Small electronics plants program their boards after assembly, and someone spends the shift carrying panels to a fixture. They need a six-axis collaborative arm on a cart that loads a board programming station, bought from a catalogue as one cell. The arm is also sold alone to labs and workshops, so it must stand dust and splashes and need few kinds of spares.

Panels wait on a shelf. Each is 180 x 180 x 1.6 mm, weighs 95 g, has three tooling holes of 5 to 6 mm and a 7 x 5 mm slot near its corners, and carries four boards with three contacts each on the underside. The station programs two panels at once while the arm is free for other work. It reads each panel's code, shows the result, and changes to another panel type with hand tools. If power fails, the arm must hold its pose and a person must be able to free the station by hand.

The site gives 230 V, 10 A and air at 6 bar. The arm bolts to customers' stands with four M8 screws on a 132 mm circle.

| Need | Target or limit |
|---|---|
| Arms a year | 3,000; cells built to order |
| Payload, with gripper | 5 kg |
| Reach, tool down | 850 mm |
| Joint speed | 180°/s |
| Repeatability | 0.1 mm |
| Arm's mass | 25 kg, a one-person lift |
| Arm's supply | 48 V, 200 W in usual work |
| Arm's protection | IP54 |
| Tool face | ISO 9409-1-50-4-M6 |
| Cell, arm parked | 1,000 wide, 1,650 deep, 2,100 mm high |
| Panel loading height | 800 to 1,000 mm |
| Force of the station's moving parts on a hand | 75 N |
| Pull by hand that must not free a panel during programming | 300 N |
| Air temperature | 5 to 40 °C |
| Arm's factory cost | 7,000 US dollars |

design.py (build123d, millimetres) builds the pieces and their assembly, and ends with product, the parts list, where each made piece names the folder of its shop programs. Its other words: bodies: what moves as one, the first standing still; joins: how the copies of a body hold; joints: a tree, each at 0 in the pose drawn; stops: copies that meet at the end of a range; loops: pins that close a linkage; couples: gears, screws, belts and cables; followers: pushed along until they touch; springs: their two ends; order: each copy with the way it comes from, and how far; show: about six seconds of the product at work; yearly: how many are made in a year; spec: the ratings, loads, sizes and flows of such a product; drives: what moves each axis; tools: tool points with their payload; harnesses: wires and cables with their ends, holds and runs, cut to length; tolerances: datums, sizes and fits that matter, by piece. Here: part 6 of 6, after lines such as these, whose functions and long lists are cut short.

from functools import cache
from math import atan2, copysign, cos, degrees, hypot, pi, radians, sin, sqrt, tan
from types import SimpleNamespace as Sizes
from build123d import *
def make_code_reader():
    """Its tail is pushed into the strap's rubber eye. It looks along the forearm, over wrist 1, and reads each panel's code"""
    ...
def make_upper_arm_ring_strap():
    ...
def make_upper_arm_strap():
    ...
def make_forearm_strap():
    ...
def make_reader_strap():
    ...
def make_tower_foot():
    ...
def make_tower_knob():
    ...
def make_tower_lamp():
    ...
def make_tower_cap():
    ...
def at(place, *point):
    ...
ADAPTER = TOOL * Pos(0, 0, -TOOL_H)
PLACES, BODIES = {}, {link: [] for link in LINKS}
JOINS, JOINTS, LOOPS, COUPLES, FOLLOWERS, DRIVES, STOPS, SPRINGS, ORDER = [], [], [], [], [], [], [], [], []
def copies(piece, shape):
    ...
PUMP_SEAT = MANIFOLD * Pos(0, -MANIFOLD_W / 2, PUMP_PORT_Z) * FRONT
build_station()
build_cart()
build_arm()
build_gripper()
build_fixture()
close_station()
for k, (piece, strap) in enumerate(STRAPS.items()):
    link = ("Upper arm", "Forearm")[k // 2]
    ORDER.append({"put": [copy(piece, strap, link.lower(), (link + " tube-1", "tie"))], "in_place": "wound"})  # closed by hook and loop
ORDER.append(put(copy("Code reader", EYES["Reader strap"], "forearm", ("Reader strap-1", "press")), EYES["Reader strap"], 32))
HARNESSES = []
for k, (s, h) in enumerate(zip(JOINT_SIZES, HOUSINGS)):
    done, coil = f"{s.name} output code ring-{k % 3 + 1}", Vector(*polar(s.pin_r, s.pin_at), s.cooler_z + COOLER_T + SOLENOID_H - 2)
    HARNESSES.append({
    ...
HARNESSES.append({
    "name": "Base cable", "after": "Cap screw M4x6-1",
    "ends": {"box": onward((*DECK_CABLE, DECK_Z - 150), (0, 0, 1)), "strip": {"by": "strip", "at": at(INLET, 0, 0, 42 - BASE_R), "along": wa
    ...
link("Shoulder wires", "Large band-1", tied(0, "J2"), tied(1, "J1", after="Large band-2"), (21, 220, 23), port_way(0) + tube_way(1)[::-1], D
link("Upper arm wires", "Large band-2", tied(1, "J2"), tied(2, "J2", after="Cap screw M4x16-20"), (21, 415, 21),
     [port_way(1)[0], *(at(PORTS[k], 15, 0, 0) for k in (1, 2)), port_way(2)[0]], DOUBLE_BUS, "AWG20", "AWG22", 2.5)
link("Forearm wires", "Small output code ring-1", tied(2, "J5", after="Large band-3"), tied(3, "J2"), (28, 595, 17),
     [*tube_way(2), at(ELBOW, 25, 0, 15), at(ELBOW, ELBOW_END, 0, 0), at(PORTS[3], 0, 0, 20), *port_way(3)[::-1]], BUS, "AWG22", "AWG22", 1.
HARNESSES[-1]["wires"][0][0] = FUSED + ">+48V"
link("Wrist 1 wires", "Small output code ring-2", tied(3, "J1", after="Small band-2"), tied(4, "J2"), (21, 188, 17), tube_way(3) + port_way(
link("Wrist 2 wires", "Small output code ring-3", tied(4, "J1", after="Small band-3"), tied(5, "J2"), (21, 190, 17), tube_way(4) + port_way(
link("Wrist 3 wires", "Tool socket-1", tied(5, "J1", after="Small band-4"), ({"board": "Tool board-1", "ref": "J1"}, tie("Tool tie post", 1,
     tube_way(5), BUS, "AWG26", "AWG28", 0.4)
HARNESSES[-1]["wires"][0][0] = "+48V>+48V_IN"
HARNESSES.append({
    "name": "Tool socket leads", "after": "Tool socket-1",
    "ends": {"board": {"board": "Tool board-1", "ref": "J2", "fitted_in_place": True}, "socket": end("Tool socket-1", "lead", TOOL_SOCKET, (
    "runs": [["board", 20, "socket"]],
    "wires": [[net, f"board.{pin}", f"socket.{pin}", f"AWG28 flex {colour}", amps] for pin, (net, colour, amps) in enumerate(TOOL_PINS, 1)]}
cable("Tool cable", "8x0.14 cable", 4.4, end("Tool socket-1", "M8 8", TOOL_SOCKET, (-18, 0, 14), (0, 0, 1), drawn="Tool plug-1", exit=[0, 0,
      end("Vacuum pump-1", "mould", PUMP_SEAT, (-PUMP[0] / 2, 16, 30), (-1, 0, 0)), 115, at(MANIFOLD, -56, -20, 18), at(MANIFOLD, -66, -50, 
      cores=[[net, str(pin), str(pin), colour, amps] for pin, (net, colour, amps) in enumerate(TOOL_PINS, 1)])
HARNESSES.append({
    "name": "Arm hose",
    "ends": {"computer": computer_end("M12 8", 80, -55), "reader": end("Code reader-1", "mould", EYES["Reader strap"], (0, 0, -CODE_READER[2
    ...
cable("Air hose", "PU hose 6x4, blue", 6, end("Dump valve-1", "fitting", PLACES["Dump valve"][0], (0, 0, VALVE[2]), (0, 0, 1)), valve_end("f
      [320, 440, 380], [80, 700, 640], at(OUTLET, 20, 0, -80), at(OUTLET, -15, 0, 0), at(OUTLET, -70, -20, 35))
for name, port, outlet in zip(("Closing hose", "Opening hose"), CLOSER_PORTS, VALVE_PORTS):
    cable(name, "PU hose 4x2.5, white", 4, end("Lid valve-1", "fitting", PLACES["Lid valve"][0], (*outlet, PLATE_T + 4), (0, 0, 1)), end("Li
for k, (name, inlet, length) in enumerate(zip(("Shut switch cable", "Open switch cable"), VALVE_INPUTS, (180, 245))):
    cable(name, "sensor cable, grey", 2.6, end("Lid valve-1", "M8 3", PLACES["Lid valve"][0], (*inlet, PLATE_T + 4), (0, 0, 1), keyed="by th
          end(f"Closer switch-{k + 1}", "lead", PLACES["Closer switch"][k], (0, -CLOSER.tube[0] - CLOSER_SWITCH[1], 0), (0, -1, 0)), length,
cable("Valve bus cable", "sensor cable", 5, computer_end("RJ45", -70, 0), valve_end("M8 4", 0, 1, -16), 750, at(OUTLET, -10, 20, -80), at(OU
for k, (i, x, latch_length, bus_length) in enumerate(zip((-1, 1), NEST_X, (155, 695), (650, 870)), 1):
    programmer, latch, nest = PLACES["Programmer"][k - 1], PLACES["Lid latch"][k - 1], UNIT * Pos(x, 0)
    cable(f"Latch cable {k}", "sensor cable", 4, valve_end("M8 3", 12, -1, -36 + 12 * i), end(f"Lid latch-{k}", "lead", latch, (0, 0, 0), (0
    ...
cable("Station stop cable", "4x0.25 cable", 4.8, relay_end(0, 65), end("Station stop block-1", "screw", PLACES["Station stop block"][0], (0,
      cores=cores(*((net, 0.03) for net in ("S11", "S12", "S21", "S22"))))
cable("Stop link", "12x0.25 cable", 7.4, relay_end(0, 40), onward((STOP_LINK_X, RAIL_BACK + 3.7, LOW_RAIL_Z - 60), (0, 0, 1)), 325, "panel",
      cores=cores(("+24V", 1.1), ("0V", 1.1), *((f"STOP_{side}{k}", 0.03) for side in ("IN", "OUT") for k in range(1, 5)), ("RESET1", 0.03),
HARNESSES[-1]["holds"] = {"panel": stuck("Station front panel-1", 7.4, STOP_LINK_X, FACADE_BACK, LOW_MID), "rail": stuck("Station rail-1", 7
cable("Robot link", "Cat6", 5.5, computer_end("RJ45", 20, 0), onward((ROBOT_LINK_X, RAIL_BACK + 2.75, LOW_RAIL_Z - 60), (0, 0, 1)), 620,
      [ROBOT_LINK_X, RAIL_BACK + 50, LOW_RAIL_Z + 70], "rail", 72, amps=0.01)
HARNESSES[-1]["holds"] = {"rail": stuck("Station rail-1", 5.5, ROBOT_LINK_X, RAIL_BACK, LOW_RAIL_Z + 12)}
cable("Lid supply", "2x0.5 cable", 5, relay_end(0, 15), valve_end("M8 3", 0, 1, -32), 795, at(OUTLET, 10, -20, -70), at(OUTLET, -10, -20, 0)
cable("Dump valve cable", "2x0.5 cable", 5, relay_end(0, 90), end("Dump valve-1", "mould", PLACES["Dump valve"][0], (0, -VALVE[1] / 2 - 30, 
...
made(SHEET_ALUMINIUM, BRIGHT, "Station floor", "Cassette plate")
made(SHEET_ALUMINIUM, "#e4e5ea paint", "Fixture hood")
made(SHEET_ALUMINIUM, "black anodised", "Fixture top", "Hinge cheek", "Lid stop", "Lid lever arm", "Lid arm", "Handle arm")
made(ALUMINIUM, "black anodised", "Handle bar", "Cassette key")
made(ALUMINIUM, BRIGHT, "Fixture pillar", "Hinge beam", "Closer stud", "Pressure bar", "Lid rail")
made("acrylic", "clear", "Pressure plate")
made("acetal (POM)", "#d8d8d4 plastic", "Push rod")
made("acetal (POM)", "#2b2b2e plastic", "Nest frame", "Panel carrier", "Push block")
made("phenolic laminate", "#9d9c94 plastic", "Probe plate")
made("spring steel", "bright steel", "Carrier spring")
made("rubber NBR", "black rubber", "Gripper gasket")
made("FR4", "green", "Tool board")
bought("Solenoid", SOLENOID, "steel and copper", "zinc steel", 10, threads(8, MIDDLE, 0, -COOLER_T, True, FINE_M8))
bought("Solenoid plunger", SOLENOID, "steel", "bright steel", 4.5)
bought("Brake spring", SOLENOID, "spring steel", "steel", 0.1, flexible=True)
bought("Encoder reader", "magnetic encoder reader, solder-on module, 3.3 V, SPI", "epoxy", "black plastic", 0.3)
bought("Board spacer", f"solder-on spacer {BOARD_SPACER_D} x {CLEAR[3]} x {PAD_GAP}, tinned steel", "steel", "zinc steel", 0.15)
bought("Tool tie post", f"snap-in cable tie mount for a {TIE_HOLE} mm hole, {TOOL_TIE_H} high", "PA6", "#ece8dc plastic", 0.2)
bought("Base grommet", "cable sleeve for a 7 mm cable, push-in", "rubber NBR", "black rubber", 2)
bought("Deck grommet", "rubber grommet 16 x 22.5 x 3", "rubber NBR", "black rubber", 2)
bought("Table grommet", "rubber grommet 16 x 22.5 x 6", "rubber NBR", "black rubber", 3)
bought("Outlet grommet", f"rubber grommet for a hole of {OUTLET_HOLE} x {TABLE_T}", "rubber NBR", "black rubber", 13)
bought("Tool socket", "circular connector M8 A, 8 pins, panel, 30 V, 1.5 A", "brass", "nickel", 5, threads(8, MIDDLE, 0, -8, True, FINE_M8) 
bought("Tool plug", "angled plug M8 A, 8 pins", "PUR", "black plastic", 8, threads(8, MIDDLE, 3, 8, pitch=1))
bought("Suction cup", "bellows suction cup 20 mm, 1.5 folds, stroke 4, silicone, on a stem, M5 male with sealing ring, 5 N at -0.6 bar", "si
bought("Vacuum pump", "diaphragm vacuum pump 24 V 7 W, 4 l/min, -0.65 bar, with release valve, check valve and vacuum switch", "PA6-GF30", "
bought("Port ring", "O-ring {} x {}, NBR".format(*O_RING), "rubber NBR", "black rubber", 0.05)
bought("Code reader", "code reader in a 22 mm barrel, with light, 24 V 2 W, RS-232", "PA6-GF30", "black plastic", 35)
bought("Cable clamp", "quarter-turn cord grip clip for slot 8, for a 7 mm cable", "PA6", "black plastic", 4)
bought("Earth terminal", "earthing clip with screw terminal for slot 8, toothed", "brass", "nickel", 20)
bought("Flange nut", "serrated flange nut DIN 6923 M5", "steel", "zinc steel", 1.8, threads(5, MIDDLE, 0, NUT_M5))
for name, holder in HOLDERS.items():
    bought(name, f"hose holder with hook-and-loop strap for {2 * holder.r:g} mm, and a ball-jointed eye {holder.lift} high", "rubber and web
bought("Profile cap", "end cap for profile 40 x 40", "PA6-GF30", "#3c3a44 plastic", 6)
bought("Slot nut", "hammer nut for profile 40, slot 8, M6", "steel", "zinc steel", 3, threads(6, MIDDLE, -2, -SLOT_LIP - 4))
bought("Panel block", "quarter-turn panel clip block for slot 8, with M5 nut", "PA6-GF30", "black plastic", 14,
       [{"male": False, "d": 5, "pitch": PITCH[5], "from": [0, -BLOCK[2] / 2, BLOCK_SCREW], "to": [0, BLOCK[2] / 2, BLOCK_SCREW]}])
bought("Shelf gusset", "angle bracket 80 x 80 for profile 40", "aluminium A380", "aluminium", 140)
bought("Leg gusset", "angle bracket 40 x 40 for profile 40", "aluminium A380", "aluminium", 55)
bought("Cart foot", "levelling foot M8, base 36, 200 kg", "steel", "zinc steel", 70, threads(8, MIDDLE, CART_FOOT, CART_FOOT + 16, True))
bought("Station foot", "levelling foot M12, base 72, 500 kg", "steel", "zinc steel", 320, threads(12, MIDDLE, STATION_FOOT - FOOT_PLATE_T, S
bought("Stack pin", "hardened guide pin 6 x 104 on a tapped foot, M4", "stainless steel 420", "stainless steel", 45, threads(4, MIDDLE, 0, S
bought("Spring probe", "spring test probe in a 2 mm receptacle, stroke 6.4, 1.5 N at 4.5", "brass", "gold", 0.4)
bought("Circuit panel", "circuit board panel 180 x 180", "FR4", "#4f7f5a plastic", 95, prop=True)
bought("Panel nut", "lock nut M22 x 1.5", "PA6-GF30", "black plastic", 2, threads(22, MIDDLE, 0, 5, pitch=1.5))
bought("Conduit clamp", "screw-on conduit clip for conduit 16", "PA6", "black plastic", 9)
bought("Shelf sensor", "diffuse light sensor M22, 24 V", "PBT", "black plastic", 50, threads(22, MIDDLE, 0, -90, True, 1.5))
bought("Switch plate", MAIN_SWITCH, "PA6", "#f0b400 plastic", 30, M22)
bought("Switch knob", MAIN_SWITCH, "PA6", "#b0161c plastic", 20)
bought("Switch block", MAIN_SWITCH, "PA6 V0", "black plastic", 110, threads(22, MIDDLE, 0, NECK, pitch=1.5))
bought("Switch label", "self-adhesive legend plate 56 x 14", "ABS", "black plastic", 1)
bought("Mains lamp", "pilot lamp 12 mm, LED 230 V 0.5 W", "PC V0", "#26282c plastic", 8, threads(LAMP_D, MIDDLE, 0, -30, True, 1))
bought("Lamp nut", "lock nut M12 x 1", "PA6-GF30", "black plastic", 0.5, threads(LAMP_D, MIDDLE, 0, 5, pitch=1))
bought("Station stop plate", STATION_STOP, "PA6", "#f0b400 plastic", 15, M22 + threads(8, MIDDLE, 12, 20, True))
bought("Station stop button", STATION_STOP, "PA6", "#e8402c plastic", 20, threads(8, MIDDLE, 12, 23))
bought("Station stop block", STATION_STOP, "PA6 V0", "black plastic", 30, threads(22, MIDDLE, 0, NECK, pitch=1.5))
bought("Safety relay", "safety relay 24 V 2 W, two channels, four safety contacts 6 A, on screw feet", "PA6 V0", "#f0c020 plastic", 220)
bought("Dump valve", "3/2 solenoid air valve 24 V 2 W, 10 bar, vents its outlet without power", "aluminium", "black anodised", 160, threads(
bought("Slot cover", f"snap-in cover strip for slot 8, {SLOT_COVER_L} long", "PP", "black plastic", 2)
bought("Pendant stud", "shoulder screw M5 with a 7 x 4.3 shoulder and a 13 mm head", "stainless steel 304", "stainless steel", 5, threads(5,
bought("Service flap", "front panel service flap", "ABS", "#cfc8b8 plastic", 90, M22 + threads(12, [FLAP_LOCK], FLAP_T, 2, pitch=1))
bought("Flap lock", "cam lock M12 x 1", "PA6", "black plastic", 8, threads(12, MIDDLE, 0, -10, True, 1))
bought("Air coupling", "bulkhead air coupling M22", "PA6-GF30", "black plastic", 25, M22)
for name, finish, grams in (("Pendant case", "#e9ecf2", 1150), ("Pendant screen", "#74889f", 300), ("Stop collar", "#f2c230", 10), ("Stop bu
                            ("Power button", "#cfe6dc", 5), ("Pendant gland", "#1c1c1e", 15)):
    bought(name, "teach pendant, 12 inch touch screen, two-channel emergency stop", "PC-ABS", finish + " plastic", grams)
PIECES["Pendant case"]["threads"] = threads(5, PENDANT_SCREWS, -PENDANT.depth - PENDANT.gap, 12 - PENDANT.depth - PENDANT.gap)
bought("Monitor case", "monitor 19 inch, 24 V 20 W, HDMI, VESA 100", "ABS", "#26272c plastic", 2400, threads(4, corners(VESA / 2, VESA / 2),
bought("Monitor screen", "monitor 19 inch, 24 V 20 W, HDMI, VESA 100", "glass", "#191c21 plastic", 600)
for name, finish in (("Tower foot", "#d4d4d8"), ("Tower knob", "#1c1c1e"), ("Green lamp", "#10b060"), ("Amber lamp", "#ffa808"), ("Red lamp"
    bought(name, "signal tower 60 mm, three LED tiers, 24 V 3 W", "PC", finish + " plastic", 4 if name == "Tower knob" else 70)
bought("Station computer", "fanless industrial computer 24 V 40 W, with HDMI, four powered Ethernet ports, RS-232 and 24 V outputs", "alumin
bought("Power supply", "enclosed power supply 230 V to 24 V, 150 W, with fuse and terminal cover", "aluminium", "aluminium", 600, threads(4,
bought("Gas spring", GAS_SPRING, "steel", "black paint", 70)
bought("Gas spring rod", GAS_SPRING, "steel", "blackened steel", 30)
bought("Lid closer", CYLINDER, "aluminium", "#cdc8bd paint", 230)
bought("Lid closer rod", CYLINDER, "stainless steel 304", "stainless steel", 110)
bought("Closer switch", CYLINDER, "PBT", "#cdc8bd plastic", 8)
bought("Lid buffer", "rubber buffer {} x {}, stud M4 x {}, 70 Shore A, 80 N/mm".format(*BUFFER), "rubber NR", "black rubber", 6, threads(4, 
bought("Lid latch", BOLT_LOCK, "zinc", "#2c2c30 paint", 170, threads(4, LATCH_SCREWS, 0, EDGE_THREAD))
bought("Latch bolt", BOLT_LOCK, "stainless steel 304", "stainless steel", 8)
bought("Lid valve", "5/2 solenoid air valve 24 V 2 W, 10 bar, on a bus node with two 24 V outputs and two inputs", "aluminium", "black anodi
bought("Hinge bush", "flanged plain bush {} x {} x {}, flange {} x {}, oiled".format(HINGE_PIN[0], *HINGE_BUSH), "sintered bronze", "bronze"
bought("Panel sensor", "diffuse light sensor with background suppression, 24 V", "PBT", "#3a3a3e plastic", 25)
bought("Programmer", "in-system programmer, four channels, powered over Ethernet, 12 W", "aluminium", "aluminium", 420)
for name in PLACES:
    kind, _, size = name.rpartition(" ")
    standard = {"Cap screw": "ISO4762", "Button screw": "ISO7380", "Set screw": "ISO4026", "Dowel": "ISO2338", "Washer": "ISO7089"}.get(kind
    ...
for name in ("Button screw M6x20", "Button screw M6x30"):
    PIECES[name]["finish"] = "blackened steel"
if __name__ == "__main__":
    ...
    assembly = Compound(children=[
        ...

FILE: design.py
        *copies("Tower foot", make_tower_foot()),  # Tower foot
        *copies("Tower knob", make_tower_knob()),  # Tower knob
        *copies("Green lamp", make_tower_lamp()),  # Green lamp
        *copies("Amber lamp", make_tower_lamp()),  # Amber lamp
        *copies("Red lamp", make_tower_lamp()),  # Red lamp
        *copies("Tower cap", make_tower_cap()),  # Tower cap
        *copies("Upper arm ring strap", make_upper_arm_ring_strap()),  # Upper arm ring strap
        *copies("Upper arm strap", make_upper_arm_strap()),  # Upper arm strap
        *copies("Forearm strap", make_forearm_strap()),  # Forearm strap
        *copies("Reader strap", make_reader_strap()),  # Reader strap
        *copies("Code reader", make_code_reader()),  # Code reader
    ])

ARM_GRAMS = 18400
CELL_GRAMS = 110000
product = {
    "name": "Collaborative six-axis arm in a board programming cell",
    "yearly": 3000,  # of the arm; the cell round it is built to order
    "pieces": PIECES,
    "bodies": BODIES,
    "joins": JOINS,
    "joints": JOINTS,
    "loops": LOOPS,
    "stops": STOPS,
    "springs": SPRINGS,
    "couples": COUPLES,
    "followers": FOLLOWERS,
    "drives": DRIVES,
    "tools": [{"on": "Tool flange-1", "at": at(ADAPTER, 0, 0, 0), "payload_kg": 5}],
    "harnesses": HARNESSES,
    "tolerances": {"together": [["Station table", "Cart dock rail"]]},
    "order": ORDER,
    "show": SHOW,
    "spec": {"grams": ARM_GRAMS + CELL_GRAMS, "volts": 48, "watts": 200, "mates": [["Tool flange-1", "PCD 50"], ["Base bracket-1", "PCD 132"]],
             "flows": [{"of": "air", "bar": 0.6, "in": at(cup, 0, 0, -10), "out": at(PUMP_SEAT, 0, 0, 5), "bore": 2} for cup in PLACES["Suction cup"][::3]]},
}
